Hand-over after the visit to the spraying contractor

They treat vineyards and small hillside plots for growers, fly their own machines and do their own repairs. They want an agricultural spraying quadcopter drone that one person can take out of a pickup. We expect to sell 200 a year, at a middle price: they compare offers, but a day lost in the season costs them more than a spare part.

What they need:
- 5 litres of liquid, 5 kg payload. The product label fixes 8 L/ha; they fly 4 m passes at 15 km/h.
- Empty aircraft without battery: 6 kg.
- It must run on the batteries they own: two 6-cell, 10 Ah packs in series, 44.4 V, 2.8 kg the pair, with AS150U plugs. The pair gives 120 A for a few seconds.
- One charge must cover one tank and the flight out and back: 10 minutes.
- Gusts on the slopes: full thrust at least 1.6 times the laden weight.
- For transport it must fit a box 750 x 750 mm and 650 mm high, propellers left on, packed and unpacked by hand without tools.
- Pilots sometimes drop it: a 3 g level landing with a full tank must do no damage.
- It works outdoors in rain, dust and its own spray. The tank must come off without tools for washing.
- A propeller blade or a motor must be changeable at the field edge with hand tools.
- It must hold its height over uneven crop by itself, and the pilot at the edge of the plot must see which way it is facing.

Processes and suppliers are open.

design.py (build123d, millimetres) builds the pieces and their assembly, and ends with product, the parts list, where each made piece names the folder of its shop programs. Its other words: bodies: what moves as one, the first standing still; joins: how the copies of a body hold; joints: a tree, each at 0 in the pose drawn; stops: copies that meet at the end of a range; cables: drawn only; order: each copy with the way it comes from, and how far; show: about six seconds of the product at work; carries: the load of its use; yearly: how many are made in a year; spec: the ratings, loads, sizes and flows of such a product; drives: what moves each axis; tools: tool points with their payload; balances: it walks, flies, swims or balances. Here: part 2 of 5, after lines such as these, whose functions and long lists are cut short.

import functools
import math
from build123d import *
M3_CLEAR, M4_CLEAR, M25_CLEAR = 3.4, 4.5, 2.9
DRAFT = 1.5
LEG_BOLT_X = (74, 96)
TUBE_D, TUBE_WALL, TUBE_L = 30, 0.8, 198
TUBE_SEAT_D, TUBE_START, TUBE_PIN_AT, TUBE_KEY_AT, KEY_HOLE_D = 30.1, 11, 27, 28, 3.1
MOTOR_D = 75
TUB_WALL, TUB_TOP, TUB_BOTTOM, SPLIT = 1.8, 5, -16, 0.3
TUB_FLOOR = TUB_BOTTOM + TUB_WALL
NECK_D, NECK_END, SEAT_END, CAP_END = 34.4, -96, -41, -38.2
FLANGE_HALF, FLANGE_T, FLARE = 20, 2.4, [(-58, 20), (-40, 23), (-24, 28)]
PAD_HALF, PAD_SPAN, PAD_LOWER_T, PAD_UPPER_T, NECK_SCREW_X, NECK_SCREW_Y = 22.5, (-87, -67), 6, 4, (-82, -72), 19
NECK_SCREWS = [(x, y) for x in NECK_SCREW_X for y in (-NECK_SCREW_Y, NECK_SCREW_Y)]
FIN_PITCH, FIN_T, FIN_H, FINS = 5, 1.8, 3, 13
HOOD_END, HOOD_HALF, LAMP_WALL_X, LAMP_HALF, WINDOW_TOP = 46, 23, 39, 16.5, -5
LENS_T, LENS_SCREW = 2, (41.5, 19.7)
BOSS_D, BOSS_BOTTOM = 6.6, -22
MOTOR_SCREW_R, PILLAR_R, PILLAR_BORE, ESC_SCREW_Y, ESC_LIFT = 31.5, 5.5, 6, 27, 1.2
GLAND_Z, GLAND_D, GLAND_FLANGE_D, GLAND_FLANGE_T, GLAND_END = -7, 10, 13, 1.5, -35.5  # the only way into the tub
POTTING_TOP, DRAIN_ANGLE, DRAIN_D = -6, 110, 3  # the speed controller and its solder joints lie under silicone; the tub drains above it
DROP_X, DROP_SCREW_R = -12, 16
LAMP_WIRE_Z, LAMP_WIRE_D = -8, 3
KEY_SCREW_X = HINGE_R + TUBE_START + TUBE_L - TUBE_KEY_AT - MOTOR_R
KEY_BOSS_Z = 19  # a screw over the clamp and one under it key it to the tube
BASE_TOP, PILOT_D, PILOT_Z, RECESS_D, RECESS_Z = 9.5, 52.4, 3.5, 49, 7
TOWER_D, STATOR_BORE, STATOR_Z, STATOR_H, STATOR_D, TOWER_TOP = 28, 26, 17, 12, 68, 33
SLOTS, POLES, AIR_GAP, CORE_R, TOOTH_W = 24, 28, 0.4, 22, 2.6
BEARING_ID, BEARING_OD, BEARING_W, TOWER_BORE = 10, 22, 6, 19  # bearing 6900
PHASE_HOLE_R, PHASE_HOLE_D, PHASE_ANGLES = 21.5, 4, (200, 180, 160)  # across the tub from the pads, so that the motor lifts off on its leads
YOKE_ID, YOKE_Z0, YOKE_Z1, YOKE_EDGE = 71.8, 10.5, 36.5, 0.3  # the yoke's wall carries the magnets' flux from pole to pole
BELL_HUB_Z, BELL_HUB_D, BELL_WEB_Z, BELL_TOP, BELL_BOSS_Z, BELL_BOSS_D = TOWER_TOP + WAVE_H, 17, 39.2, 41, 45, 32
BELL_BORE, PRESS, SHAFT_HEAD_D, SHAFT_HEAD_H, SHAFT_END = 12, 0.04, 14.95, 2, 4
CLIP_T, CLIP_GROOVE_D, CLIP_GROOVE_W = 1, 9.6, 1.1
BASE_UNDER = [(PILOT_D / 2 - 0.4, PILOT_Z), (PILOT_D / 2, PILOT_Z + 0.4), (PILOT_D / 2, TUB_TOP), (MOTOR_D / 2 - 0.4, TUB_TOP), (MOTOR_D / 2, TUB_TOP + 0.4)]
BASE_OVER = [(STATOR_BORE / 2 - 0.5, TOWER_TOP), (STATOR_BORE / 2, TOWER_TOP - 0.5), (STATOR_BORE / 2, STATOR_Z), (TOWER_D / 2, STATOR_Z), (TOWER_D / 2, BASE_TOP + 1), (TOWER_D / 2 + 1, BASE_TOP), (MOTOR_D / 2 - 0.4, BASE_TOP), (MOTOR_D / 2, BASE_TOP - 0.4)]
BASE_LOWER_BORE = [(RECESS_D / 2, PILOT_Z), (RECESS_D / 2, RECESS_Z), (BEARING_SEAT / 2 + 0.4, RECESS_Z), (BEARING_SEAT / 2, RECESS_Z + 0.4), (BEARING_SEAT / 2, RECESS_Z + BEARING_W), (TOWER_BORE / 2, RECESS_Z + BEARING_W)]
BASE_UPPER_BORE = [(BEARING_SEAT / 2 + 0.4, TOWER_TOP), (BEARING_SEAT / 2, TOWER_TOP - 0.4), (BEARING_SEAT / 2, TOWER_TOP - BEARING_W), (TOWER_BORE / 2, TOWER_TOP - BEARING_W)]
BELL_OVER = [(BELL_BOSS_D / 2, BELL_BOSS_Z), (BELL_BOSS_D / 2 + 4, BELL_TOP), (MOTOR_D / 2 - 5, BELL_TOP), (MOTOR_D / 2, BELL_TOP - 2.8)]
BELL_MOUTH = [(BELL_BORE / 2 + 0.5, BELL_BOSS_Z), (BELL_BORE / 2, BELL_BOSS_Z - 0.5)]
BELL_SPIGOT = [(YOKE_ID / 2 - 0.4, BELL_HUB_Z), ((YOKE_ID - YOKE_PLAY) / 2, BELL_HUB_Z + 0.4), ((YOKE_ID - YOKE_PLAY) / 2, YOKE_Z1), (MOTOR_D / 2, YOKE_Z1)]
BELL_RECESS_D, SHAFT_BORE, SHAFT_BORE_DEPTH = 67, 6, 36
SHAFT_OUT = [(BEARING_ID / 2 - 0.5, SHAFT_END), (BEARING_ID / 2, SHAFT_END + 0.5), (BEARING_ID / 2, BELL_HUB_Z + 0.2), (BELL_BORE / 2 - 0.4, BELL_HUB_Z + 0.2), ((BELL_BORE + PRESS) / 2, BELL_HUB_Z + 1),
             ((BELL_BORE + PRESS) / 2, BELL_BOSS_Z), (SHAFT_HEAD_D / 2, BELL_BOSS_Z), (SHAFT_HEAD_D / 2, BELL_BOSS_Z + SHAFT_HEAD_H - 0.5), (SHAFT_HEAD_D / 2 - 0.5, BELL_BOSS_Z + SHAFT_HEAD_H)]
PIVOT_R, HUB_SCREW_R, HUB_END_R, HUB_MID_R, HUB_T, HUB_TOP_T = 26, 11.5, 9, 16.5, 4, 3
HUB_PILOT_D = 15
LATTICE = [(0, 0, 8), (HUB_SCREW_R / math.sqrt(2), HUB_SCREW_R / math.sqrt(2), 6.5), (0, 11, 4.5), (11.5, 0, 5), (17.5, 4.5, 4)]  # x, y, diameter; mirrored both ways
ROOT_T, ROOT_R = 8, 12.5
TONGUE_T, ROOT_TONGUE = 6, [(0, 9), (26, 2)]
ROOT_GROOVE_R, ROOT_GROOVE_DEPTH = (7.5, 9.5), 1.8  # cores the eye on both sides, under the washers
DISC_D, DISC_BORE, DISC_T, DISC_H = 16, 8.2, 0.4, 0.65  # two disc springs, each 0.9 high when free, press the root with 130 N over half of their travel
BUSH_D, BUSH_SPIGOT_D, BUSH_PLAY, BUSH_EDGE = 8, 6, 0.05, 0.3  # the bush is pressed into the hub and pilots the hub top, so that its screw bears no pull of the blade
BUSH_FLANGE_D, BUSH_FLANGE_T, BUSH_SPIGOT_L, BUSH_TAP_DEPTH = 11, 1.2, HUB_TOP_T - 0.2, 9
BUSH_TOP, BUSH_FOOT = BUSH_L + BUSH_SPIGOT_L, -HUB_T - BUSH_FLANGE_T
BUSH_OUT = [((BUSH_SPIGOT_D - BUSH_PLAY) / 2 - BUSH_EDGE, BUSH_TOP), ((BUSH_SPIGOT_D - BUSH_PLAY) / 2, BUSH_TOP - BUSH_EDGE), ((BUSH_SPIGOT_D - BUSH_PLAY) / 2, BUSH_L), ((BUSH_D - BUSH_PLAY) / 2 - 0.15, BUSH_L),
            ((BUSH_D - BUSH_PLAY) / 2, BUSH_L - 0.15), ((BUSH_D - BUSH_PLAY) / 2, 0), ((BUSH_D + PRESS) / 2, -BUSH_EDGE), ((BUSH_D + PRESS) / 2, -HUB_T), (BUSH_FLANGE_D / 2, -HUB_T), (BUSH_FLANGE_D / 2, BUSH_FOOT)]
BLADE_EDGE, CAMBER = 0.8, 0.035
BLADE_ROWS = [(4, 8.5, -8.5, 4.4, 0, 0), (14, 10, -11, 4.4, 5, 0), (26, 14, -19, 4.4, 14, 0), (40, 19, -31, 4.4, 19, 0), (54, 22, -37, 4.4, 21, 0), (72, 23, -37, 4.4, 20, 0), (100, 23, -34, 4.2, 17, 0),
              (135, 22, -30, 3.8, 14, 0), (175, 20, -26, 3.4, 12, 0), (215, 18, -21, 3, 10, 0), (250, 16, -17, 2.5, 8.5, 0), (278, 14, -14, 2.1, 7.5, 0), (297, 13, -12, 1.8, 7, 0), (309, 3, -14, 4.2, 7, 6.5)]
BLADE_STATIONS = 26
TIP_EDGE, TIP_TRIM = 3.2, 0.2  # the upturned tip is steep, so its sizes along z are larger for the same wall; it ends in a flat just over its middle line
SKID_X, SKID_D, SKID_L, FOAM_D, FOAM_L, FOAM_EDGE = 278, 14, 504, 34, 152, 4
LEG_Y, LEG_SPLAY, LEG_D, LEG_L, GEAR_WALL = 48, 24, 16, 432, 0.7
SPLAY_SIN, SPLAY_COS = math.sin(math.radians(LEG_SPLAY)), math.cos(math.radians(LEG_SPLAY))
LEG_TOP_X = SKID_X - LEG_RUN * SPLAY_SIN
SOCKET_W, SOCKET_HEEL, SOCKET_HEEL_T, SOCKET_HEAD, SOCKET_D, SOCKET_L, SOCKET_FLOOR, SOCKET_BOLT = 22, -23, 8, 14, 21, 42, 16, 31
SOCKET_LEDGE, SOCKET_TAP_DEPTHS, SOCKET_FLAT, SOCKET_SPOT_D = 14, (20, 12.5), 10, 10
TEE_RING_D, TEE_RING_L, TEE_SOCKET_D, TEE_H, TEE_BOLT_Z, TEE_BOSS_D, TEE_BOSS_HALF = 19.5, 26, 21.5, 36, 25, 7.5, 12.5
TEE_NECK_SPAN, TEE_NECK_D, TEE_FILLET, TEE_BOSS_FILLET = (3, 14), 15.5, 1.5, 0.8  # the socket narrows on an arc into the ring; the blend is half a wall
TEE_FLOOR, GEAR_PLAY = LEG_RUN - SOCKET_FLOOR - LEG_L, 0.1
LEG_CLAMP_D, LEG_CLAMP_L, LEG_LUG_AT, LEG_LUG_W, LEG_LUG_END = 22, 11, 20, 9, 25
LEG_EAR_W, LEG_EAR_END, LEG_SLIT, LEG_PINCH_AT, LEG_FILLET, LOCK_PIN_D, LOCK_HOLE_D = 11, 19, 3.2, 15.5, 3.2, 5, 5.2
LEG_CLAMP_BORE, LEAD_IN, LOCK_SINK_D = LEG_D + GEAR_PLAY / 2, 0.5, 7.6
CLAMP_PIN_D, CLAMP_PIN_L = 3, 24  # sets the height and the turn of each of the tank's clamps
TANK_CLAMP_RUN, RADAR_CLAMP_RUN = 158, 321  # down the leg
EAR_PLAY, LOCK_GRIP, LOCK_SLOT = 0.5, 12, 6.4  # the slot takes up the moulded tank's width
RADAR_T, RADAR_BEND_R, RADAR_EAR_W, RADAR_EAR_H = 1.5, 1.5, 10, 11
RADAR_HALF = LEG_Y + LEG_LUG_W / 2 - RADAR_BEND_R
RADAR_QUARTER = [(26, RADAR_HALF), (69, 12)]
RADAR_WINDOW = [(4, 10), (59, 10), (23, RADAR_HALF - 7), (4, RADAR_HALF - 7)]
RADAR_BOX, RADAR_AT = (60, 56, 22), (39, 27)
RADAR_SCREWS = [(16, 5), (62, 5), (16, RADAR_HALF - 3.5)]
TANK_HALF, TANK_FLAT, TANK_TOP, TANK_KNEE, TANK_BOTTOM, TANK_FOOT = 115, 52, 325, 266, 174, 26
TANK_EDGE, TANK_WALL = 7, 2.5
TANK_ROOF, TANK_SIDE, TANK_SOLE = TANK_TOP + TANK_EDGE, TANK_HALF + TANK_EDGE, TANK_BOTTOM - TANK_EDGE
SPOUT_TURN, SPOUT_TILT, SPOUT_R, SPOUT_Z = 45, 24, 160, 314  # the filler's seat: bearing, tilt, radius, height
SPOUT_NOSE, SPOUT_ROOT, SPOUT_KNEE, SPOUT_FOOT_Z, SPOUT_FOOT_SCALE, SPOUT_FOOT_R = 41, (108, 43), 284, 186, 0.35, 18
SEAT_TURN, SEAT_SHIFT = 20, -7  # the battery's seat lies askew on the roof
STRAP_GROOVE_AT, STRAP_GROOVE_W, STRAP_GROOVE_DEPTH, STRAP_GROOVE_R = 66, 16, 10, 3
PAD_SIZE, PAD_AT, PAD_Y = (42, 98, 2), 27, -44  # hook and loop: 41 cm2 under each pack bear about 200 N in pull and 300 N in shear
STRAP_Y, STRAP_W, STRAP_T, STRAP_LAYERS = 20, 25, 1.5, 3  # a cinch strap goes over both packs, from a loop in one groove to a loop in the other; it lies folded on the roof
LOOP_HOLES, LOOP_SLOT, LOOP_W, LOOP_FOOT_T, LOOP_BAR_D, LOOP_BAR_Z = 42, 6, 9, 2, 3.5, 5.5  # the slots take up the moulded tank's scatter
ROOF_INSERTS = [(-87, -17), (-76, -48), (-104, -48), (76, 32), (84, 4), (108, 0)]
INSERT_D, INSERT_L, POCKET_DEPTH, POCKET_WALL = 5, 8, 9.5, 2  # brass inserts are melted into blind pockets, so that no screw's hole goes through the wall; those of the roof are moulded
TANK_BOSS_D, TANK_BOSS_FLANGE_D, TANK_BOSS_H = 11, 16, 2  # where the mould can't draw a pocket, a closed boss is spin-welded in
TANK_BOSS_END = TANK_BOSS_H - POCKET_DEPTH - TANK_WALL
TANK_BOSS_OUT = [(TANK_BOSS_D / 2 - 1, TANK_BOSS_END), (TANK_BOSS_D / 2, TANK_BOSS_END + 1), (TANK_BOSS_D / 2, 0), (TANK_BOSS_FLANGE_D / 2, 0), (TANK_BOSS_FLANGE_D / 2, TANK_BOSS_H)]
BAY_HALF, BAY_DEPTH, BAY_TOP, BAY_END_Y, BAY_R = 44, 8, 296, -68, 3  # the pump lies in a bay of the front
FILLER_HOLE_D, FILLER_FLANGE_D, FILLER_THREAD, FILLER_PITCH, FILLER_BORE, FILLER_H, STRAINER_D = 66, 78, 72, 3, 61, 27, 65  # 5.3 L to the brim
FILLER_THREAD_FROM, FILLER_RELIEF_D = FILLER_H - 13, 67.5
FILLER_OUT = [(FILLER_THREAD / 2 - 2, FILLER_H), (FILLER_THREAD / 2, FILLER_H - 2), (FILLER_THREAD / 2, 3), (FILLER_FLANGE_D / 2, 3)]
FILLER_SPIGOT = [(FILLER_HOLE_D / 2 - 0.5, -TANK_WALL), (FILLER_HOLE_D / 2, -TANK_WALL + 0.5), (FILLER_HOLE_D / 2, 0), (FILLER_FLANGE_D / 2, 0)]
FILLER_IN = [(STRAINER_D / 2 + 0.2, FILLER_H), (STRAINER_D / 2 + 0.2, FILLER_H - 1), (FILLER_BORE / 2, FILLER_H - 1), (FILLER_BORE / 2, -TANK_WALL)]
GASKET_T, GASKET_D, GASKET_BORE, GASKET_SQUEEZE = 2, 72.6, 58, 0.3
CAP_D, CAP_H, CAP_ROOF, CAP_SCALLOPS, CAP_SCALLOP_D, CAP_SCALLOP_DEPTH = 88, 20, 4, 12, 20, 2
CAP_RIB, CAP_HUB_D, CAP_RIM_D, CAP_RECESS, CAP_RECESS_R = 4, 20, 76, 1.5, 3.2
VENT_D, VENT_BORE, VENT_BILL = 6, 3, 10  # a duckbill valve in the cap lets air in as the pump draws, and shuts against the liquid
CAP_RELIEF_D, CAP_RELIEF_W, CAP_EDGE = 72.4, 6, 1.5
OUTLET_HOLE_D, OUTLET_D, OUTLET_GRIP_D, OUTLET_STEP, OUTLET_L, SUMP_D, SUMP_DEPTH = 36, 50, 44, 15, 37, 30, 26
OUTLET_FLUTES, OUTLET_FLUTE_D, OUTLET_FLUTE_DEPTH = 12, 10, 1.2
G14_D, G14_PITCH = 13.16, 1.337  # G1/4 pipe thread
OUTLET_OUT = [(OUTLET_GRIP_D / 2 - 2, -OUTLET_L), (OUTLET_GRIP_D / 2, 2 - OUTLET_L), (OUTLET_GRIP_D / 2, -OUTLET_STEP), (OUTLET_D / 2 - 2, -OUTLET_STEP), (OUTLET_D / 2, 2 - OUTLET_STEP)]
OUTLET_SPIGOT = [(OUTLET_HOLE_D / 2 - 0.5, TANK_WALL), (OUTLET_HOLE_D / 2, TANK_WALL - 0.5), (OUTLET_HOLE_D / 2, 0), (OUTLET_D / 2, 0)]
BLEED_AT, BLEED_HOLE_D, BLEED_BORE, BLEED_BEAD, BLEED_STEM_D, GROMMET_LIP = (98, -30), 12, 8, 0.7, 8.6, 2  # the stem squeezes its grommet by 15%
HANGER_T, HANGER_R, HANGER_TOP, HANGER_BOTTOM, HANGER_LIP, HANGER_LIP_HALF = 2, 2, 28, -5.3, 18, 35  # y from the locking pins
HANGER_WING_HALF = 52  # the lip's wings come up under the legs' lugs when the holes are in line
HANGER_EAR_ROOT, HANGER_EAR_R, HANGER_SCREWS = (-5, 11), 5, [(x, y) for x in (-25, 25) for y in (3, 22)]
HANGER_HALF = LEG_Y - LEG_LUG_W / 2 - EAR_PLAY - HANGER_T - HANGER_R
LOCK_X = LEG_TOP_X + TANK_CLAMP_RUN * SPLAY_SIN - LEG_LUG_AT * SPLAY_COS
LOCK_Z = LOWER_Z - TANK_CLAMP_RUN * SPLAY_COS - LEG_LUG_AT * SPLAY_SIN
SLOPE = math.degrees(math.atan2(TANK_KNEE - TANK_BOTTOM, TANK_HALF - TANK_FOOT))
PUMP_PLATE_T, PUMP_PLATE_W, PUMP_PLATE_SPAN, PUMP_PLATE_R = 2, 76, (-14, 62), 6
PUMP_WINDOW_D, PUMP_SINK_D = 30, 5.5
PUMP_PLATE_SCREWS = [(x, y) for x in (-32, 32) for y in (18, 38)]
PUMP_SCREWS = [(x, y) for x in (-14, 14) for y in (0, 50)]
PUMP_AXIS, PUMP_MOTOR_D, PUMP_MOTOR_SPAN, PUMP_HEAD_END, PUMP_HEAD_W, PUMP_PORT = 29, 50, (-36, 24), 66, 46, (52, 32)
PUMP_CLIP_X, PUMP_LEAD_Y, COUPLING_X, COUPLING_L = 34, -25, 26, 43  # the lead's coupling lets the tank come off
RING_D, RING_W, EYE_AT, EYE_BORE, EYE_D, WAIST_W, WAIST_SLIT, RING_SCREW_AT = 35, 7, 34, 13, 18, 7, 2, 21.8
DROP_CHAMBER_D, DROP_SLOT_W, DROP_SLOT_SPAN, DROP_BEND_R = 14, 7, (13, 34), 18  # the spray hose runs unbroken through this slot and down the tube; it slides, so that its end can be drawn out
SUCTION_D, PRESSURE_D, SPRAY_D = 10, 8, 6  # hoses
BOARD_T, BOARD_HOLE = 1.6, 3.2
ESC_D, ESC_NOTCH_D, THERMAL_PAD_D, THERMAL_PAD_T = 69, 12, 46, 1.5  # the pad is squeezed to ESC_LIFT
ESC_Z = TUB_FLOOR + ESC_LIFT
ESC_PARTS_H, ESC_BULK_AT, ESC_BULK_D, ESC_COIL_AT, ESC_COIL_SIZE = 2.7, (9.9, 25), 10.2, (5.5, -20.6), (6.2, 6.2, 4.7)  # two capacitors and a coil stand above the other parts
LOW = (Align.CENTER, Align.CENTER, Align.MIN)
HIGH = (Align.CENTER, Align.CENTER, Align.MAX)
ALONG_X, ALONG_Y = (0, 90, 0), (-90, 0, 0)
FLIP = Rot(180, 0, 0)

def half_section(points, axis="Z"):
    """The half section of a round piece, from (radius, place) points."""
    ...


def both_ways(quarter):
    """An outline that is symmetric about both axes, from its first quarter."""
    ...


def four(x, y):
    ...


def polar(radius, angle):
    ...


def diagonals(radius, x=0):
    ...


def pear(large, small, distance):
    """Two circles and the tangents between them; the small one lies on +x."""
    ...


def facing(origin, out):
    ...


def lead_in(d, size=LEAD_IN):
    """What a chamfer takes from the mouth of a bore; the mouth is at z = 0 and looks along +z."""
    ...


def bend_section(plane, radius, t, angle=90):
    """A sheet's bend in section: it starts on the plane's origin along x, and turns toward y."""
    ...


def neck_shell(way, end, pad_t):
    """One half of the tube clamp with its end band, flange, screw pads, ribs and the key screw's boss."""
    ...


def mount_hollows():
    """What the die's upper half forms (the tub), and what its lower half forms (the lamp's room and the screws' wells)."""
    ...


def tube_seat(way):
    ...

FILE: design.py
def mount_casting():
    face = Plane.XY.offset(-SPLIT)
    neck, seat = neck_shell(-1, -MOTOR_D / 2 + 5, PAD_LOWER_T), tube_seat(-1)
    with BuildPart() as mount:
        for height in (TUB_TOP + SPLIT, TUB_BOTTOM + SPLIT):  # tub and lamp hood, drafted both ways from the parting
            with BuildSketch(face):
                Circle(MOTOR_D / 2)
            extrude(amount=height, taper=DRAFT)
            with BuildSketch(face):
                with Locations((HOOD_END - 15, 0)):
                    RectangleRounded(30, 2 * HOOD_HALF, 2.5)
            extrude(amount=height, taper=DRAFT)
        add(neck)
        with BuildSketch(face):
            Polygon(*((x, -y) for x, y in FLARE), *FLARE[::-1], align=None)
        extrude(amount=-FLANGE_T + 0.2, taper=2)
        with BuildSketch(Plane.XY.offset(TUB_BOTTOM)):  # cooling fins, cut short at the motor's screws
            for k in range(FINS):
                x = (k - FINS // 2) * FIN_PITCH
                screw = MOTOR_SCREW_R / math.sqrt(2)
                with Locations((x, 0)):
                    Rectangle(FIN_T, 2 * (screw - 4.5 if abs(abs(x) - screw) < 5 else math.sqrt((MOTOR_D / 2 - 2) ** 2 - x * x)))
        extrude(amount=-FIN_H, taper=3)
        with BuildSketch(Plane.XY.offset(TUB_BOTTOM)):
            with Locations(*diagonals(DROP_SCREW_R, DROP_X), *four(0, ESC_SCREW_Y)):
                Circle(BOSS_D / 2)
        extrude(amount=BOSS_BOTTOM - TUB_BOTTOM, taper=2)
        add([seat, *mount_hollows()], mode=Mode.SUBTRACT)
    return mount.part


def make_motor_mount():
    casting = mount_casting()
    with BuildPart() as mount:
        add(casting)
        with Locations(*diagonals(MOTOR_SCREW_R)):
            Cylinder(M3_CLEAR / 2, 50, mode=Mode.SUBTRACT)
        for at, way, d, depth in mount_holes():
            with Locations(Plane(at, z_dir=way)):
                Cylinder(d / 2, depth, align=LOW, mode=Mode.SUBTRACT)
    return mount.part


def mount_holes():
    """Drilled after casting: mouth, direction, diameter, depth. All but the last three, for the lamp's leads, the arm's leads and the drain, are tapped."""
    return [*(((x, y, -SPLIT), (0, 0, -1), 3, PAD_LOWER_T + 4) for x, y in NECK_SCREWS), ((KEY_SCREW_X, 0, -KEY_BOSS_Z), (0, 0, 1), 3, 7),
            *(((x, y, BOSS_BOTTOM), (0, 0, 1), 3, 6) for x, y in diagonals(DROP_SCREW_R, DROP_X)),
            *(((x, y, ESC_Z), (0, 0, -1), 3, 7) for x, y in four(0, ESC_SCREW_Y)),
            *(((LENS_SCREW[0], y, TUB_BOTTOM), (0, 0, 1), 2.5, 7.5) for y in (-LENS_SCREW[1], LENS_SCREW[1])),
            ((LAMP_WALL_X, 0, LAMP_WIRE_Z), (-1, 0, 0), LAMP_WIRE_D, 7), ((SEAT_END - 0.5, 0, GLAND_Z), (1, 0, 0), GLAND_D, 8),
            ((*polar(MOTOR_D / 2, DRAIN_ANGLE), POTTING_TOP + DRAIN_D / 2), (*polar(-1, DRAIN_ANGLE), 0), DRAIN_D, 4)]


def cap_casting():
    neck, seat = neck_shell(1, CAP_END, PAD_UPPER_T), tube_seat(1)
    with BuildPart() as cap:
        add(neck)
        add(seat, mode=Mode.SUBTRACT)
        with BuildSketch(Plane.XY.offset(PAD_UPPER_T)):  # room for the screws' heads
            with Locations(*NECK_SCREWS):
                Circle(3)
        extrude(amount=15, taper=-2, mode=Mode.SUBTRACT)
    return cap.part


def make_mount_cap():
    casting = cap_casting()
    with BuildPart() as cap:
        add(casting)
        with Locations(*NECK_SCREWS):
            Cylinder(M3_CLEAR / 2, 20, mode=Mode.SUBTRACT)
        with Locations((KEY_SCREW_X, 0, KEY_BOSS_Z)):
            Cylinder(3 / 2, 7, align=HIGH, mode=Mode.SUBTRACT)
    return cap.part


def make_potting():
    """Poured into the tub once the leads are soldered on; what runs in between the board's parts is not drawn"""
    tub, board, pad, head = mount_hollows()[0], make_esc_board(), make_thermal_pad(), screw(3, 6, "button")
    with BuildPart() as potting:
        add(tub)
        split(bisect_by=Plane.XY.offset(POTTING_TOP), keep=Keep.BOTTOM)
        add([Pos(0, 0, ESC_Z) * board, Pos(0, 0, TUB_FLOOR) * pad], mode=Mode.SUBTRACT)
        with Locations((0, 0, ESC_Z + BOARD_T)):
            Cylinder(ESC_D / 2 - 1, ESC_PARTS_H, align=LOW, mode=Mode.SUBTRACT)
            with Locations(*[(side * ESC_BULK_AT[0], ESC_BULK_AT[1]) for side in (1, -1)]):
                Cylinder(ESC_BULK_D / 2, -ESC_Z, align=LOW, mode=Mode.SUBTRACT)
            with Locations(ESC_COIL_AT):
                Box(*ESC_COIL_SIZE, align=LOW, mode=Mode.SUBTRACT)
        with Locations(*[(x, y, ESC_Z) for x, y in four(0, ESC_SCREW_Y)]):
            Cylinder(BOARD_HOLE / 2, BOARD_T, align=LOW, mode=Mode.SUBTRACT)
            with Locations((0, 0, BOARD_T)):
                add(head, mode=Mode.SUBTRACT)
    return potting.part


def make_lens():
    """Closes the hood's window and underside; origin under the hood."""
    front, half = HOOD_END - 0.6, LAMP_HALF - 1.2
    with BuildPart() as lens:
        with BuildSketch():
            with Locations((LAMP_WALL_X - 1, 0)):
                RectangleRounded(front - LAMP_WALL_X + 1.6, 2 * HOOD_HALF, 2, align=(Align.MIN, Align.CENTER))
            with Locations(*[(LENS_SCREW[0], y) for y in (-LENS_SCREW[1], LENS_SCREW[1])]):
                Circle(M25_CLEAR / 2, mode=Mode.SUBTRACT)
        extrude(amount=-LENS_T)
        with BuildSketch():
            with Locations((front, 0)):
                Rectangle(LENS_T, 2 * half, align=(Align.MAX, Align.CENTER))
        extrude(amount=WINDOW_TOP - TUB_BOTTOM - 0.2, taper=1)
        with BuildSketch():  # flutes spread the light
            with Locations((front - 0.6, 0)), GridLocations(0, 4, 1, 7):
                Circle(1.1)
        extrude(amount=WINDOW_TOP - TUB_BOTTOM - 0.6, taper=1)
    return lens.part


# ======== Motor
def make_motor_base():
    with BuildPart() as base:
        revolve(half_section([*BASE_UNDER, *BASE_OVER[::-1], *BASE_UPPER_BORE, *BASE_LOWER_BORE[::-1]]), Axis.Z)
        with Locations(*diagonals(MOTOR_SCREW_R)):
            Hole(3 / 2, BASE_TOP + 1)
        with Locations(*[polar(PHASE_HOLE_R, a) for a in PHASE_ANGLES]):
            Hole(PHASE_HOLE_D / 2, BASE_TOP + 1)
    return base.part


def make_bell():
    with BuildPart() as bell:
        revolve(half_section([*BELL_MOUTH[::-1], *BELL_OVER, *BELL_SPIGOT[::-1], (BELL_BORE / 2, BELL_HUB_Z)]), Axis.Z)
        with BuildSketch(Plane.XY.offset(BELL_WEB_Z)):
            Circle(BELL_RECESS_D / 2)
            Circle(BELL_HUB_D / 2, mode=Mode.SUBTRACT)
        extrude(amount=BELL_HUB_Z - BELL_WEB_Z, mode=Mode.SUBTRACT)
        with Locations(*diagonals(HUB_SCREW_R)):
            Hole(3 / 2, BELL_BOSS_Z)
    return bell.part


def make_yoke():
    with BuildPart() as yoke:
        with BuildSketch(Plane.XY.offset(YOKE_Z0)):
            Circle(MOTOR_D / 2)
            Circle(YOKE_ID / 2, mode=Mode.SUBTRACT)
        extrude(amount=YOKE_Z1 - YOKE_Z0)
        chamfer(yoke.edges().filter_by(GeomType.CIRCLE).group_by(Axis.Z)[0], YOKE_EDGE)
    return yoke.part


def make_shaft():
    with BuildPart() as shaft:
        revolve(half_section([(0, SHAFT_END), *SHAFT_OUT, (0, SHAFT_OUT[-1][1])]), Axis.Z)
        with BuildSketch(Plane.XY.offset(RECESS_Z)):  # groove for a DIN 471 circlip
            Circle(BEARING_ID)
            Circle(CLIP_GROOVE_D / 2, mode=Mode.SUBTRACT)
        extrude(amount=-CLIP_GROOVE_W, mode=Mode.SUBTRACT)
        with Locations((0, 0, SHAFT_END)):
            Cylinder(SHAFT_BORE / 2, SHAFT_BORE_DEPTH, align=LOW, mode=Mode.SUBTRACT)
    return shaft.part


def make_stator():
    with BuildPart() as stator:
        with BuildSketch():
            Circle(CORE_R)
            with PolarLocations((CORE_R + STATOR_D / 2 - 1) / 2, SLOTS):
                Rectangle(STATOR_D / 2 - CORE_R, TOOTH_W)
            with PolarLocations(STATOR_D / 2 - 0.3, SLOTS):
                Rectangle(2, 6.8)
            Circle(STATOR_D / 2, mode=Mode.INTERSECT)
            with PolarLocations((CORE_R + STATOR_BORE / 2) / 2, SLOTS // 2):
                Circle(2.7, mode=Mode.SUBTRACT)
            Circle(STATOR_BORE / 2 + 0.02, mode=Mode.SUBTRACT)
        extrude(amount=STATOR_H)
    return stator.part


def make_windings():
    with BuildPart() as coils:
        with BuildSketch(Plane.XY.offset(-3)):
            Circle(CORE_R + 1)
            with PolarLocations(CORE_R + 5.2, SLOTS):
                Rectangle(9.6, 5.2)
            Circle(CORE_R - 1.5, mode=Mode.SUBTRACT)
        extrude(amount=STATOR_H + 6)
        with BuildSketch():
            Circle(CORE_R + 0.05)
            with PolarLocations(CORE_R + 5, SLOTS):
                Rectangle(12, TOOTH_W + 0.1)
        extrude(amount=STATOR_H, mode=Mode.SUBTRACT)
    return coils.part


def make_magnets():
    with BuildPart() as ring:
        with BuildSketch():
            Circle(YOKE_ID / 2 - 0.02)
            Circle(STATOR_D / 2 + AIR_GAP, mode=Mode.SUBTRACT)
            with PolarLocations(STATOR_D / 2 + AIR_GAP, POLES):
                Rectangle(2, 1.4, mode=Mode.SUBTRACT)
        extrude(amount=STATOR_H)
    return ring.part


def make_bearing_inner():
    with BuildPart() as ring:
        revolve(half_section([(BEARING_ID / 2, 0), (6.9, 0), (6.9, 2), (6.4, 2.5), (6.4, 3.5), (6.9, 4), (6.9, BEARING_W), (BEARING_ID / 2, BEARING_W)]), Axis.Z)
    return ring.part


def make_bearing_outer():
    with BuildPart() as ring:
        r, w = BEARING_OD / 2, BEARING_W
        revolve(half_section([(6.95, 0.3), (9.3, 0.3), (9.3, 0), (r, 0), (r, w), (9.3, w), (9.3, w - 0.3), (6.95, w - 0.3), (6.95, 3.98), (6.45, 3.48), (6.45, 2.52), (6.95, 2.02)]), Axis.Z)
    return ring.part


def make_circlip():
    inner = CLIP_GROOVE_D / 2
    with BuildPart() as clip:
        with BuildSketch():
            with Locations((0, 0.4)):
                Circle(inner + 1.4)
            with Locations((0, -0.6 * inner)):
                Rectangle(8.4, inner + 3.3, align=(Align.CENTER, Align.MAX))
            Circle(inner + 3.3, mode=Mode.INTERSECT)
            Circle(inner, mode=Mode.SUBTRACT)
            Rectangle(2.4, 12, align=(Align.CENTER, Align.MAX), mode=Mode.SUBTRACT)
            with Locations((-2.7, -6), (2.7, -6)):
                Circle(0.75, mode=Mode.SUBTRACT)
        extrude(amount=CLIP_T)
    return clip.part


def wave_washer(d, bore, t, high):
    """Three waves, at the working height."""
    rise = (high - t) / 2
    rims = [Edge.make_spline([(*polar(r, a), rise + rise * math.cos(math.radians(3 * a))) for a in range(0, 360, 10)], periodic=True) for r in (bore / 2, d / 2)]
    with BuildPart() as washer:
        extrude(Face.make_surface_from_curves(*rims), amount=t, dir=(0, 0, 1))
    return washer.part


# ======== Propeller
def hub_outline():
    with BuildSketch() as hub:
        for turn in (0, 180):
            add(pear(HUB_MID_R, HUB_END_R, PIVOT_R), rotation=turn)
    return hub.sketch


def make_hub():
    with BuildPart() as hub:
        extrude(hub_outline(), HUB_T)
        Hole(HUB_PILOT_D / 2)
        with Locations(*diagonals(HUB_SCREW_R)):
            Hole(M3_CLEAR / 2)
        with Locations(*four(PIVOT_R, 0)):
            Hole(BUSH_D / 2)
    return hub.part


def make_hub_top():
    with BuildPart() as top:
        extrude(hub_outline(), HUB_TOP_T)
        for x, y, d in [*LATTICE, (PIVOT_R, 0, BUSH_SPIGOT_D)]:
            with Locations(*four(x, y)):
                Hole(d / 2)
    return top.part


def make_blade_bush():
    """Origin on the hub's upper face."""
    with BuildPart() as bush:
        revolve(half_section([(0, BUSH_TOP), *BUSH_OUT, (0, BUSH_FOOT)]), Axis.Z)
        with Locations((0, 0, BUSH_TOP)):
            CounterBoreHole(3.3 / 2, 4 / 2, BUSH_TAP_DEPTH)
    return bush.part


def make_disc_spring():
    """As fitted, its outer edge down."""
    return turned([(DISC_BORE / 2, DISC_H - DISC_T), (DISC_D / 2, 0), (DISC_D / 2, DISC_T), (DISC_BORE / 2, DISC_H)])


def blade_stations():
    """The blade's rows at even steps along it."""
    root, tip = BLADE_ROWS[0][0], BLADE_ROWS[-1][0]
    rows = []
    for i in range(BLADE_STATIONS):
        x = root + (tip - root) * i / (BLADE_STATIONS - 1)
        a, b = next((a, b) for a, b in zip(BLADE_ROWS, BLADE_ROWS[1:]) if x <= b[0])
        rows.append([u + (v - u) * (x - a[0]) / (b[0] - a[0]) for u, v in zip(a, b)])
    return rows


def blade_line(row, f):
    """The middle surface of a blade at the share f of its chord, from the leading edge."""
    x, lead, trail, _, pitch, rise = row
    y = lead + f * (trail - lead)
    return Vector(x, y, rise + y * math.tan(math.radians(pitch)) + CAMBER * (lead - trail) * pitch / 20 * (4 * f * (1 - f) - 0.8))


def blade_section(row):
    """A cambered aerofoil with a small land at both edges."""
    shares = [0, 0.03, 0.1, 0.2, 0.35, 0.5, 0.65, 0.8, 0.92, 1]
    land = TIP_EDGE if row[5] else BLADE_EDGE
    swell = [land / 2 + (row[3] - land) / 2 * 2.6 * math.sqrt(f) * (1 - f) for f in shares]
    back, face = ([blade_line(row, f) + Vector(0, 0, way * h) for f, h in zip(shares, swell)] for way in (1, -1))
    knots = [math.sqrt(f) for f in shares]
    return Face(Wire([Edge.make_spline(back, parameters=knots), Edge.make_line(back[-1], face[-1]), Edge.make_spline(face, parameters=knots), Edge.make_line(face[0], back[0])]))


@functools.cache
def make_blade_ccw():
    """Origin on the pivot, the leading edge toward +y."""
    with BuildPart() as blade:
        loft([blade_section(row) for row in blade_stations()])
        tip, *_, pitch, rise = BLADE_ROWS[-1]
        split(bisect_by=Plane(Location((tip, 0, rise + TIP_TRIM), (pitch, 0, 0))), keep=Keep.BOTTOM)
        with BuildSketch():
            Polygon(*((x, -y) for x, y in ROOT_TONGUE), *ROOT_TONGUE[::-1], align=None)
        extrude(amount=TONGUE_T / 2, both=True)
        Cylinder(ROOT_R, ROOT_T)
        with BuildSketch(*[facing((0, 0, way * ROOT_T / 2), (0, 0, way)) for way in (1, -1)]):
            Circle(ROOT_GROOVE_R[1])
            Circle(ROOT_GROOVE_R[0], mode=Mode.SUBTRACT)
        extrude(amount=-ROOT_GROOVE_DEPTH, mode=Mode.SUBTRACT)
        Hole(BUSH_D / 2 + 0.1, ROOT_T)
    return blade.part


def make_blade_cw():
    with BuildPart() as blade:
        add(make_blade_ccw())
        mirror(about=Plane.XZ, mode=Mode.REPLACE)
    return blade.part


# ======== Landing gear
def down_leg(run, out=0):
    """(x, z) from a leg's top: run down the leg, out square to it."""
    return run * SPLAY_SIN + out * SPLAY_COS, -run * SPLAY_COS + out * SPLAY_SIN


def socket_side():
    """The leg socket's head from the front."""
    w = SOCKET_W / 2
    return [(SOCKET_HEEL, 0), (SOCKET_HEEL, -SOCKET_HEEL_T), down_leg(SOCKET_HEAD, -SOCKET_LEDGE), down_leg(SOCKET_HEAD, w), (w / SPLAY_COS, 0)]


def make_leg_socket():
    with BuildPart() as socket:
        with BuildSketch(Plane.XZ):
            Polygon(*socket_side(), align=None)
        extrude(amount=SOCKET_W / 2, both=True)
        with Locations(Rot(0, -LEG_SPLAY, 0)):
            with Locations((0, 0, -SOCKET_HEAD)):
                Cylinder(SOCKET_D / 2, SOCKET_L - SOCKET_HEAD, align=HIGH)
            with Locations((0, 0, -SOCKET_FLOOR)):
                Cylinder((LEG_D + GEAR_PLAY) / 2, SOCKET_L, align=HIGH, mode=Mode.SUBTRACT)
            with Locations(facing((0, 0, -SOCKET_L), (0, 0, -1))):
                add(lead_in(LEG_D + GEAR_PLAY), mode=Mode.SUBTRACT)
            with Locations(Location((0, 0, -SOCKET_BOLT), ALONG_Y)):
                Cylinder(BOARD_HOLE / 2, 40, mode=Mode.SUBTRACT)
                with Locations((0, 0, SOCKET_FLAT), FLIP * Pos(0, 0, SOCKET_FLAT)):  # spot faces
                    Cylinder(SOCKET_SPOT_D / 2, 2, align=LOW, mode=Mode.SUBTRACT)
        for x, depth in zip(LEG_BOLT_X, SOCKET_TAP_DEPTHS):
            with Locations((x - LEG_TOP_X, 0, 0)):
                Cylinder(3 / 2, depth, align=HIGH, mode=Mode.SUBTRACT)
    return socket.part


def make_leg():
    """Hangs from z = 0."""
    with BuildPart() as leg:
        Cylinder(LEG_D / 2, LEG_L, align=HIGH)
        Hole(LEG_D / 2 - GEAR_WALL)
        with Locations(Location((0, 0, SOCKET_FLOOR - SOCKET_BOLT), ALONG_Y), Location((0, 0, TEE_BOLT_Z - TEE_FLOOR - LEG_L), ALONG_X)):
            Cylinder(BOARD_HOLE / 2, 40, mode=Mode.SUBTRACT)
        with Locations(Location((0, 0, SOCKET_FLOOR - TANK_CLAMP_RUN), ALONG_Y)):
            Cylinder(KEY_HOLE_D / 2, 40, mode=Mode.SUBTRACT)
    return leg.part


def make_skid():
    with BuildPart() as skid:
        with BuildSketch(Plane.XZ):
            Circle(SKID_D / 2)
            Circle(SKID_D / 2 - GEAR_WALL, mode=Mode.SUBTRACT)
        extrude(amount=SKID_L / 2, both=True)
        with Locations(*[Location((0, y, 0), ALONG_X) for y in (-LEG_Y, LEG_Y)]):
            Cylinder(BOARD_HOLE / 2, 40, mode=Mode.SUBTRACT)
    return skid.part


def tee_lead_ins():
    return [*(facing((0, way * TEE_RING_L / 2, 0), (0, way, 0)) * lead_in(SKID_D + GEAR_PLAY) for way in (1, -1)), Pos(0, 0, TEE_H) * lead_in(LEG_D + GEAR_PLAY)]


def make_skid_tee():
    """The skid lies along y, the leg comes in from +z."""
    with BuildPart() as tee:
        with BuildSketch(Plane.YZ):
            with BuildLine():
                foot, knee = (TEE_NECK_D / 2, TEE_NECK_SPAN[0]), (TEE_SOCKET_D / 2, TEE_NECK_SPAN[1])
                Polyline(foot, (0, foot[1]), (0, TEE_H), (knee[0], TEE_H), knee)
                TangentArc(knee, foot, tangent=(0, -1))
            make_face()
        revolve(axis=Axis.Z)
        Cylinder(TEE_RING_D / 2, TEE_RING_L, rotation=(*ALONG_Y[:2], 90))
        fillet(tee.edges(Select.NEW), TEE_FILLET)
        for way in (1, -1):
            with BuildSketch(Plane.YZ):
                with Locations((0, 0), (0, TEE_BOLT_Z)):
                    Circle(TEE_BOSS_D / 2)
            extrude(amount=way * TEE_BOSS_HALF, taper=1)
            fillet(tee.edges(Select.NEW).filter_by(GeomType.BSPLINE), TEE_BOSS_FILLET)
        Cylinder((SKID_D + GEAR_PLAY) / 2, 2 * TEE_RING_L, rotation=ALONG_Y, mode=Mode.SUBTRACT)
        with Locations((0, 0, TEE_FLOOR)):
            Cylinder((LEG_D + GEAR_PLAY) / 2, TEE_H, align=LOW, mode=Mode.SUBTRACT)
        add(tee_lead_ins(), mode=Mode.SUBTRACT)
        with Locations(Location((0, 0, 0), ALONG_X), Location((0, 0, TEE_BOLT_Z), ALONG_X)):
            Cylinder(BOARD_HOLE / 2, 40, mode=Mode.SUBTRACT)
    return tee.part


def make_skid_foam():
    with BuildPart() as foam:
        Cylinder(FOAM_D / 2, FOAM_L, align=LOW)
        fillet(foam.edges().filter_by(GeomType.CIRCLE), FOAM_EDGE)
        Hole(SKID_D / 2)
    return foam.part


def make_skid_plug():
    with BuildPart() as plug:
        core, fin = SKID_D / 2 - 2, SKID_D / 2 - GEAR_WALL + 0.2
        fins = [(r, z + step) for z in (-11, -7.5, -4) for r, step in ((core, 0), (fin, 0.4), (fin, 0.9), (core, 0.9))]
        revolve(half_section([(0, 2), (core - 1.2, 1.6), (core - 1.2, -12), (core, -12), *fins, (core, 0), (11, 0), (11, 1.5), (8, 3), (0, 3.5)]), Axis.Z)
    return plug.part


def leg_clamp_outline():
    with BuildSketch() as clamp:
        Circle(LEG_CLAMP_D / 2)
        Rectangle(LEG_LUG_END, LEG_LUG_W, align=(Align.MAX, Align.CENTER))
        Rectangle(LEG_EAR_END, LEG_EAR_W, align=(Align.MIN, Align.CENTER))
        fillet(clamp.vertices().filter_by_position(Axis.X, -LEG_CLAMP_D / 2, LEG_CLAMP_D / 2), LEG_FILLET)
    return clamp.sketch


def make_leg_clamp():
    """A slit collar; its lug points to -x, toward the aircraft's middle."""
    with BuildPart() as clamp:
        extrude(leg_clamp_outline(), LEG_CLAMP_L / 2, both=True)
        Hole(LEG_CLAMP_BORE / 2, LEG_CLAMP_L)
        Box(LEG_EAR_END + 1, LEG_SLIT, 2 * LEG_CLAMP_L, align=(Align.MIN, Align.CENTER, Align.CENTER), mode=Mode.SUBTRACT)
        with Locations(*[facing((0, 0, way * LEG_CLAMP_L / 2), (0, 0, way)) for way in (1, -1)]):
            add(lead_in(LEG_CLAMP_BORE), mode=Mode.SUBTRACT)
        with Locations(Location((-LEG_LUG_AT, LEG_LUG_W / 2, 0), ALONG_Y)):  # the locking pin enters here
            CounterSinkHole(LOCK_HOLE_D / 2, LOCK_SINK_D / 2, counter_sink_angle=90)
        Cylinder(CLAMP_PIN_D / 2, 2 * LEG_CLAMP_D, rotation=ALONG_Y, mode=Mode.SUBTRACT)
        with Locations(Location((LEG_PINCH_AT, 0, 0), ALONG_Y)):
            Cylinder(3 / 2, 20, align=LOW, mode=Mode.SUBTRACT)
            Cylinder(M3_CLEAR / 2, 20, align=HIGH, mode=Mode.SUBTRACT)
    return clamp.part


def radar_plate_flat():
    with BuildSketch() as flat:
        Polygon((-RADAR_EAR_W / 2, -RADAR_HALF), *((x, -y) for x, y in RADAR_QUARTER), *RADAR_QUARTER[::-1], (-RADAR_EAR_W / 2, RADAR_HALF), align=None)
        for way in (1, -1):
            Polygon(*[(x, way * y) for x, y in RADAR_WINDOW][::way], align=None, mode=Mode.SUBTRACT)
        fillet(flat.vertices().filter_by_position(Axis.X, 0, 100), 2)
        with Locations(*RADAR_SCREWS):
            Circle(M3_CLEAR / 2, mode=Mode.SUBTRACT)
    return flat.sketch


def ear_outline(root, length, radius, slot):
    """An ear that stands on y = 0 between the two x of root, round about its hole or slot at y = length."""
    with BuildSketch() as ear:
        Polygon((root[0], 0), (root[1], 0), (radius, length), (-radius, length), align=None)
        with Locations((0, length)):
            Circle(radius)
            if slot:
                SlotOverall(slot, LOCK_HOLE_D, rotation=90, mode=Mode.SUBTRACT)
            else:
                Circle(LOCK_HOLE_D / 2, mode=Mode.SUBTRACT)
    return ear.sketch


def radar_ear():
    return ear_outline((-RADAR_EAR_W / 2, RADAR_EAR_W / 2), RADAR_EAR_H - RADAR_BEND_R - RADAR_T, RADAR_EAR_W / 2, 0)

def hanger_ear(way):
    """The ear on the side way * x, as it lies in the flat with its own y outward."""
    return ear_outline(sorted(-way * y for y in HANGER_EAR_ROOT), LOCK_X - TANK_SIDE - TANK_BOSS_H - HANGER_R - HANGER_T, HANGER_EAR_R, LOCK_SLOT)


def make_radar_plate():
    """Drawn with its ears up; it hangs the other way round."""
    corner, ear = RADAR_BEND_R + RADAR_T, radar_ear()
    with BuildPart() as plate:
        extrude(radar_plate_flat(), RADAR_T)
        for way in (1, -1):
            extrude(bend_section(Plane((0, way * RADAR_HALF, 0), x_dir=(0, way, 0), z_dir=(way, 0, 0)), RADAR_BEND_R, RADAR_T), RADAR_EAR_W / 2, both=True)
            extrude(Plane((0, way * (RADAR_HALF + corner), corner), x_dir=(way, 0, 0), z_dir=(0, -way, 0)) * ear, RADAR_T, dir=(0, -way, 0))
    return plate.part


def make_radar():
    with BuildPart() as radar:
        with Locations(RADAR_AT):
            Box(*RADAR_BOX, align=LOW)
        fillet(radar.edges().filter_by(Axis.Z), 5)
        chamfer(radar.edges().group_by(Axis.Z)[-1], 2)
        with Locations(*RADAR_SCREWS):
            Cylinder(3 / 2, 6, align=LOW, mode=Mode.SUBTRACT)
    return radar.part


# ======== Tank
FILLER_PLACE = Rot(0, 0, SPOUT_TURN) * Location((SPOUT_R, 0, SPOUT_Z), (0, SPOUT_TILT, 0))
SEAT_PLACE = Rot(0, 0, SEAT_TURN) * Pos(SEAT_SHIFT, 0, TANK_ROOF)
SLOPE_OUT = Vector(0, -math.sin(math.radians(SLOPE)), -math.cos(math.radians(SLOPE)))
PUMP_PLACE = Plane(Vector(0, -TANK_HALF, TANK_KNEE) + SLOPE_OUT * (TANK_EDGE - BAY_DEPTH + TANK_BOSS_H), x_dir=(-1, 0, 0), z_dir=SLOPE_OUT).location
HANGER_PLACES = [Rot(0, 0, turn) * Plane((TANK_SIDE + TANK_BOSS_H, 0, LOCK_Z), x_dir=(0, 1, 0), z_dir=(1, 0, 0)).location for turn in (0, 180)]
LOOP_PLACES = [SEAT_PLACE * Pos(x, STRAP_Y, -STRAP_GROOVE_DEPTH) for x in (-STRAP_GROOVE_AT, STRAP_GROOVE_AT)]
TANK_SCREW_PLACES = [*(place * Pos(x, y, 0) for place in HANGER_PLACES for x, y in HANGER_SCREWS), *(PUMP_PLACE * Pos(x, y, 0) for x, y in PUMP_PLATE_SCREWS),
                     *(place * Pos(0, y, 0) for place in LOOP_PLACES for y in (-LOOP_HOLES / 2, LOOP_HOLES / 2))]
INSERT_PLACES = [*TANK_SCREW_PLACES, *(Pos(x, y, TANK_ROOF) for x, y in ROOF_INSERTS)]
TANK_BOSSES, TANK_POCKETS = [place * Pos(0, 0, -TANK_BOSS_H) for place in INSERT_PLACES[:12]], INSERT_PLACES[12:]


@functools.cache
def tank_cores():
    """The octagonal body with its conical floor, and the filler spout."""
    plan = both_ways([(TANK_HALF, TANK_FLAT), (TANK_FLAT, TANK_HALF)])
    foot = TANK_FOOT / TANK_HALF
    with BuildPart() as body:
        for z, size in ((TANK_BOTTOM, foot), (TANK_KNEE, 1), (TANK_TOP, 1)):
            with BuildSketch(Plane.XY.offset(z)):
                Polygon(*[(size * x, size * y) for x, y in plan], align=None)
        loft(ruled=True)
    nose = [(SPOUT_R - 4 + x, y) for x, y in (polar(SPOUT_NOSE, a) for a in range(-75, 76, 30))]
    plan = [(SPOUT_ROOT[0], -SPOUT_ROOT[1]), *nose, SPOUT_ROOT]
    with BuildPart() as spout:
        ConvexPolyhedron([*((x, y, z) for x, y in plan for z in (SPOUT_KNEE if x > TANK_HALF else TANK_KNEE - 6, TANK_TOP - 3)), *((SPOUT_FOOT_R + (x - SPOUT_R) * SPOUT_FOOT_SCALE, y * SPOUT_FOOT_SCALE, SPOUT_FOOT_Z) for x, y in plan)], align=Align.NONE)
        split(bisect_by=Plane(Rot(0, 0, -SPOUT_TURN) * FILLER_PLACE).offset(-TANK_EDGE), keep=Keep.BOTTOM)
    return body.part, spout.part


def pump_bay(inset):
    """Cut from the front and its slope; its lower end stands upright, so that the mould draws."""
    front, back, rise = -TANK_SIDE - 20, BAY_DEPTH + inset - TANK_SIDE, math.tan(math.radians(SLOPE))
    floor, end = (PUMP_PLACE * Pos(0, 0, -TANK_BOSS_H - inset)).position, BAY_END_Y + inset
    knee, foot = (floor.Z - (y - floor.Y) * rise for y in (back, end))
    with BuildPart() as bay:
        with BuildSketch(Plane.YZ):
            Polygon((front, BAY_TOP + inset), (front, TANK_SOLE), (end, TANK_SOLE), (end, foot), (back, knee), (back, BAY_TOP + inset), align=None)
        extrude(amount=BAY_HALF + inset, both=True)
        fillet([edge for edge in bay.edges() if edge.center().Y > front + 1 and edge.center().Z > TANK_SOLE + 1 and abs(edge.center().Z - knee) > 0.1], BAY_R + inset)
    return bay.part


@functools.cache
def tank_skin(inset):
    """The tank's outside (inset 0) or the room in it (inset TANK_WALL)."""
    body, spout = (offset(core, TANK_EDGE - inset, mode=Mode.PRIVATE) for core in tank_cores())
    bay = pump_bay(inset)
    with BuildPart() as skin:
        add(body)
        add(spout, rotation=(0, 0, SPOUT_TURN))
        with BuildSketch(SEAT_PLACE * Rot(90, 0, 0)) as grooves:  # for the battery's straps
            with Locations(*[(x, -STRAP_GROOVE_DEPTH - inset) for x in (-STRAP_GROOVE_AT, STRAP_GROOVE_AT)]):
                RectangleRounded(STRAP_GROOVE_W + 2 * inset, 40, STRAP_GROOVE_R + inset, align=(Align.CENTER, Align.MIN))
        extrude(amount=2 * TANK_HALF, both=True, mode=Mode.SUBTRACT)
        add(bay, mode=Mode.SUBTRACT)
    return skin.part


def pocket_wall():
    """The wall as it builds up over a pin of the mould, thinner than on the flat."""
    r, end = INSERT_D / 2 + POCKET_WALL, 0.2 - POCKET_DEPTH - POCKET_WALL
    with BuildPart() as wall:
        revolve(half_section([(0, -1), (r + 1, -1), (r + 1, -TANK_WALL), (r, -TANK_WALL - 1), (r, end), (0, end)]), Axis.Z)
        fillet(wall.edges().filter_by(GeomType.CIRCLE).sort_by(Axis.Z)[0], 3)
    return wall.part


def make_tank():
    outside, room, wall = tank_skin(0), tank_skin(TANK_WALL), pocket_wall()
    with BuildPart() as tank:
        add(outside)
        add(room, mode=Mode.SUBTRACT)
        with BuildSketch(*[Location((x, y, TANK_ROOF), (0, 0, SEAT_TURN)) * Plane.YZ.location for x, y in ROOF_INSERTS[:2]]):  # these two walls run into the groove's
            with Locations((0, -0.5)):
                RectangleRounded(INSERT_D + 3, POCKET_DEPTH, 2, align=(Align.CENTER, Align.MAX))
        extrude(amount=INSERT_D + 1)
        with Locations(*TANK_POCKETS):
            add(wall)
            Hole(INSERT_D / 2, POCKET_DEPTH)
        for places, d in (([FILLER_PLACE], FILLER_HOLE_D), ([Pos(0, 0, TANK_SOLE)], OUTLET_HOLE_D), ([Pos(*BLEED_AT, TANK_ROOF)], BLEED_HOLE_D), (TANK_BOSSES, TANK_BOSS_D)):
            with Locations(*places):
                Cylinder(d / 2, 3 * TANK_WALL, mode=Mode.SUBTRACT)
    return tank.part


def make_tank_boss():
    """Its flange lies on the wall at z = 0."""
    with BuildPart() as boss:
        revolve(half_section([(0, TANK_BOSS_END), *TANK_BOSS_OUT, (0, TANK_BOSS_H)]), Axis.Z)
        with Locations((0, 0, TANK_BOSS_H)):
            Hole(INSERT_D / 2, POCKET_DEPTH)
    return boss.part


def make_filler_neck():
    with BuildPart() as neck:
        revolve(half_section([*FILLER_OUT, *FILLER_SPIGOT[::-1], *FILLER_IN[::-1]]), Axis.Z)
        with BuildSketch(Plane.XY.offset(FILLER_OUT[-1][1])):  # the thread's relief
            Circle(FILLER_FLANGE_D)
            Circle(FILLER_RELIEF_D / 2, mode=Mode.SUBTRACT)
        extrude(amount=FILLER_THREAD_FROM - FILLER_OUT[-1][1], mode=Mode.SUBTRACT)
    return neck.part


def cap_recesses():
    with BuildSketch() as recesses:
        Circle(CAP_RIM_D / 2)
        Circle(CAP_HUB_D / 2, mode=Mode.SUBTRACT)
        for turn in (0, 90):
            Rectangle(CAP_D, CAP_RIB, rotation=turn, mode=Mode.SUBTRACT)
        fillet(recesses.vertices(), CAP_RECESS_R)
    return recesses.sketch


def make_filler_cap():
    with BuildPart() as cap:
        Cylinder(CAP_D / 2, CAP_H, align=LOW)
        chamfer(cap.edges().filter_by(GeomType.CIRCLE), CAP_EDGE)
        Cylinder(FILLER_THREAD / 2, CAP_H - CAP_ROOF, align=LOW, mode=Mode.SUBTRACT)
        with Locations((0, 0, CAP_H - CAP_ROOF)):  # the thread's relief takes the gasket
            Cylinder(CAP_RELIEF_D / 2, CAP_RELIEF_W, align=HIGH, mode=Mode.SUBTRACT)
        with PolarLocations(CAP_D / 2 + CAP_SCALLOP_D / 2 - CAP_SCALLOP_DEPTH, CAP_SCALLOPS):
            Hole(CAP_SCALLOP_D / 2, 2 * CAP_H)
        extrude(Plane.XY.offset(CAP_H) * cap_recesses(), -CAP_RECESS, mode=Mode.SUBTRACT)
        Hole(VENT_D / 2, 2 * CAP_H)
    return cap.part


def flat_ring(d, bore, t):
    with BuildPart() as ring:
        Cylinder(d / 2, t, align=LOW)
        if bore:
            Hole(bore / 2)
    return ring.part


def make_cap_gasket():
    return flat_ring(GASKET_D, GASKET_BORE, GASKET_T)


def make_strainer():
    """A moulded basket with gauze windows; it hangs by its rim."""
    with BuildPart() as basket:
        revolve(half_section([(STRAINER_D / 2, 0), (STRAINER_D / 2, 1), (28, 1), (24, -41), (0, -41), (0, -42), (25, -42), (29, 0)]), Axis.Z)
        with Locations((0, 0, -22)), PolarLocations(27, 8):
            Box(10, 12, 28, mode=Mode.SUBTRACT)
    return basket.part


def make_tank_outlet():
    with BuildPart() as outlet:
        revolve(half_section([*OUTLET_OUT, *OUTLET_SPIGOT[::-1], (SUMP_D / 2, TANK_WALL), (SUMP_D / 2, -SUMP_DEPTH), (G14_D / 2, -SUMP_DEPTH), (G14_D / 2, -OUTLET_L)]), Axis.Z)
        with Locations((0, 0, -OUTLET_STEP)), PolarLocations((OUTLET_GRIP_D + OUTLET_FLUTE_D) / 2 - OUTLET_FLUTE_DEPTH, OUTLET_FLUTES):
            Cylinder(OUTLET_FLUTE_D / 2, OUTLET_L, align=HIGH, mode=Mode.SUBTRACT)
    return outlet.part


def flat_pad(size, corner):
    with BuildPart() as pad:
        with BuildSketch():
            RectangleRounded(*size[:2], corner)
        extrude(amount=size[2])
    return pad.part


def make_battery_pad():
    return flat_pad(PAD_SIZE, 1)


def hanger_web():
    with BuildSketch() as web:
        with Locations((0, HANGER_BOTTOM)):
            Rectangle(2 * HANGER_HALF, HANGER_TOP - HANGER_BOTTOM, align=(Align.CENTER, Align.MIN))
        fillet(web.vertices().group_by(Axis.Y)[-1], 5)
        with Locations(*HANGER_SCREWS):
            Circle(M4_CLEAR / 2, mode=Mode.SUBTRACT)
    return web.sketch


def make_tank_hanger():
    """Its web lies on the tank's inserts; two ears take the locking pins, and a lip stiffens it and stops it under the lugs."""
    corner, ears = HANGER_R + HANGER_T, {way: hanger_ear(way) for way in (1, -1)}
    with BuildPart() as hanger:
        extrude(hanger_web(), HANGER_T)
        for way, ear in ears.items():
            bend = Plane((way * HANGER_HALF, sum(HANGER_EAR_ROOT) / 2, 0), x_dir=(way, 0, 0), z_dir=(0, -way, 0))
            extrude(bend_section(bend, HANGER_R, HANGER_T), (HANGER_EAR_ROOT[1] - HANGER_EAR_ROOT[0]) / 2, both=True)
            extrude(Plane((way * (HANGER_HALF + corner), 0, corner), x_dir=(0, -way, 0), z_dir=(-way, 0, 0)) * ear, HANGER_T, dir=(-way, 0, 0))
        extrude(bend_section(Plane((0, HANGER_BOTTOM, 0), x_dir=(0, -1, 0), z_dir=(-1, 0, 0)), HANGER_R, HANGER_T), HANGER_LIP_HALF, both=True)
        with Locations((0, HANGER_BOTTOM - corner, corner)):
            Box(2 * HANGER_WING_HALF, HANGER_T, HANGER_LIP - corner, align=(Align.CENTER, Align.MIN, Align.MIN))
    return hanger.part


def pump_plate_outline():
    with BuildSketch() as plate:
        with Locations((0, sum(PUMP_PLATE_SPAN) / 2)):
            RectangleRounded(PUMP_PLATE_W, PUMP_PLATE_SPAN[1] - PUMP_PLATE_SPAN[0], PUMP_PLATE_R)
            Circle(PUMP_WINDOW_D / 2, mode=Mode.SUBTRACT)
        with Locations(*PUMP_PLATE_SCREWS):
            Circle(M4_CLEAR / 2, mode=Mode.SUBTRACT)
    return plate.sketch


def make_pump_plate():
    with BuildPart() as plate:
        extrude(pump_plate_outline(), PUMP_PLATE_T)
        with Locations(*[Pos(x, y, 0) * FLIP for x, y in PUMP_SCREWS]):
            CounterSinkHole(M25_CLEAR / 2, PUMP_SINK_D / 2, counter_sink_angle=90)
    return plate.part


def make_pump():
    """Motor with an M8 plug, diaphragm head with two barbs, and a foot."""
    (y0, y1), (port_y, port_z) = PUMP_MOTOR_SPAN, PUMP_PORT
    with BuildPart() as pump:
        with Locations(Location((0, y0, PUMP_AXIS), ALONG_Y)):
            Cylinder(PUMP_MOTOR_D / 2, y1 - y0, align=LOW)
        chamfer(pump.edges().sort_by(Axis.Y)[0], 2)
        with BuildSketch(Plane.XZ.offset(-y1)):
            with Locations((0, PUMP_AXIS - 1)):
                RectangleRounded(PUMP_HEAD_W, PUMP_HEAD_W + 2, 8)
        extrude(amount=y1 - PUMP_HEAD_END)
        with Locations((0, 25, PUMP_PLATE_T)):
            Box(36, 60, 10, align=LOW)
        with Locations(Location((COUPLING_X, PUMP_LEAD_Y, PUMP_AXIS), ALONG_X)):
            Cylinder(5.5, 4, align=HIGH)
            Cylinder(8 / 2, 6.5, align=LOW)
        with Locations(*[Location((x, PUMP_HEAD_END, PUMP_AXIS - 1 + z), ALONG_Y) for x, z in four(16, 17)]):
            Cylinder(2.8, 2.5, align=LOW)
        with Locations(Location((0, port_y, port_z), ALONG_X)):
            Cylinder(7, PUMP_HEAD_W + 10)
            Cylinder(4, PUMP_HEAD_W + 34)
            Cylinder(2.5, 100, mode=Mode.SUBTRACT)
        with Locations(Location((0, y0 + 6, PUMP_AXIS), ALONG_Y)):
            Cylinder(12.5, 46, align=LOW, mode=Mode.SUBTRACT)
            Cylinder(3.02, 132, mode=Mode.SUBTRACT)
        with Locations(*[(x, y, PUMP_PLATE_T) for x, y in PUMP_SCREWS]):
            Cylinder(2.5 / 2, 8, align=LOW, mode=Mode.SUBTRACT)
    return pump.part


def make_pump_coupling():
    """Its ring screws on at z = 0; the lead leaves along +z."""
    return turned([(4, 0), (5, 0), (5, 11), (6.25, 11), (6.25, COUPLING_L - 10), (5.5, COUPLING_L - 10), (5.5, COUPLING_L), (0, COUPLING_L), (0, 7), (4, 7)])


def make_hose_clip():
    """Pinched shut round a hose that lies along z."""
    with BuildPart() as clip:
        with BuildSketch():
            Circle(SUCTION_D / 2 + 0.3)
            with Locations((0, SUCTION_D / 2 + 1.2)):
                Rectangle(4, 2.6)
            Circle(SUCTION_D / 2 - 0.2, mode=Mode.SUBTRACT)
        extrude(amount=2.5, both=True)
    return clip.part


def make_pump_rotor():
    with BuildPart() as rotor:
        with Locations(Location((0, PUMP_MOTOR_SPAN[0] + 6.1, PUMP_AXIS), ALONG_Y)):
            Cylinder(12, 45.8, align=LOW)
            Cylinder(3, 65, align=LOW)
            Cylinder(3, 6, align=HIGH)
    return rotor.part


# ======== Spray lines
def ring_moulding():
    with BuildPart() as ring:
        with BuildSketch():
            Circle(RING_D / 2)
            Rectangle(WAIST_W, EYE_AT, align=(Align.CENTER, Align.MAX))
            with Locations((0, -EYE_AT)):
                Circle(EYE_D / 2)
                Circle(EYE_BORE / 2, mode=Mode.SUBTRACT)
            Circle(TUBE_D / 2, mode=Mode.SUBTRACT)
            Rectangle(WAIST_SLIT, EYE_AT, align=(Align.CENTER, Align.MAX), mode=Mode.SUBTRACT)
        extrude(amount=RING_W / 2, both=True, taper=0.6)
    return ring.part


def make_hose_ring():
    """Clamps on the arm tube, which lies along z; the eye hangs at -y."""
    moulding = ring_moulding()
    with BuildPart() as ring:
        add(moulding)
        with Locations(Location((0, -RING_SCREW_AT, 0), ALONG_X)):
            Cylinder(BOARD_HOLE / 2, 2 * WAIST_W, mode=Mode.SUBTRACT)
    return ring.part


def drop_slot():
    """Seen from -x, with its own x up the socket."""
    with BuildSketch() as slot:
        with Locations((-sum(DROP_SLOT_SPAN) / 2, 0)):
            SlotOverall(DROP_SLOT_SPAN[1] - DROP_SLOT_SPAN[0], DROP_SLOT_W)
    return slot.sketch
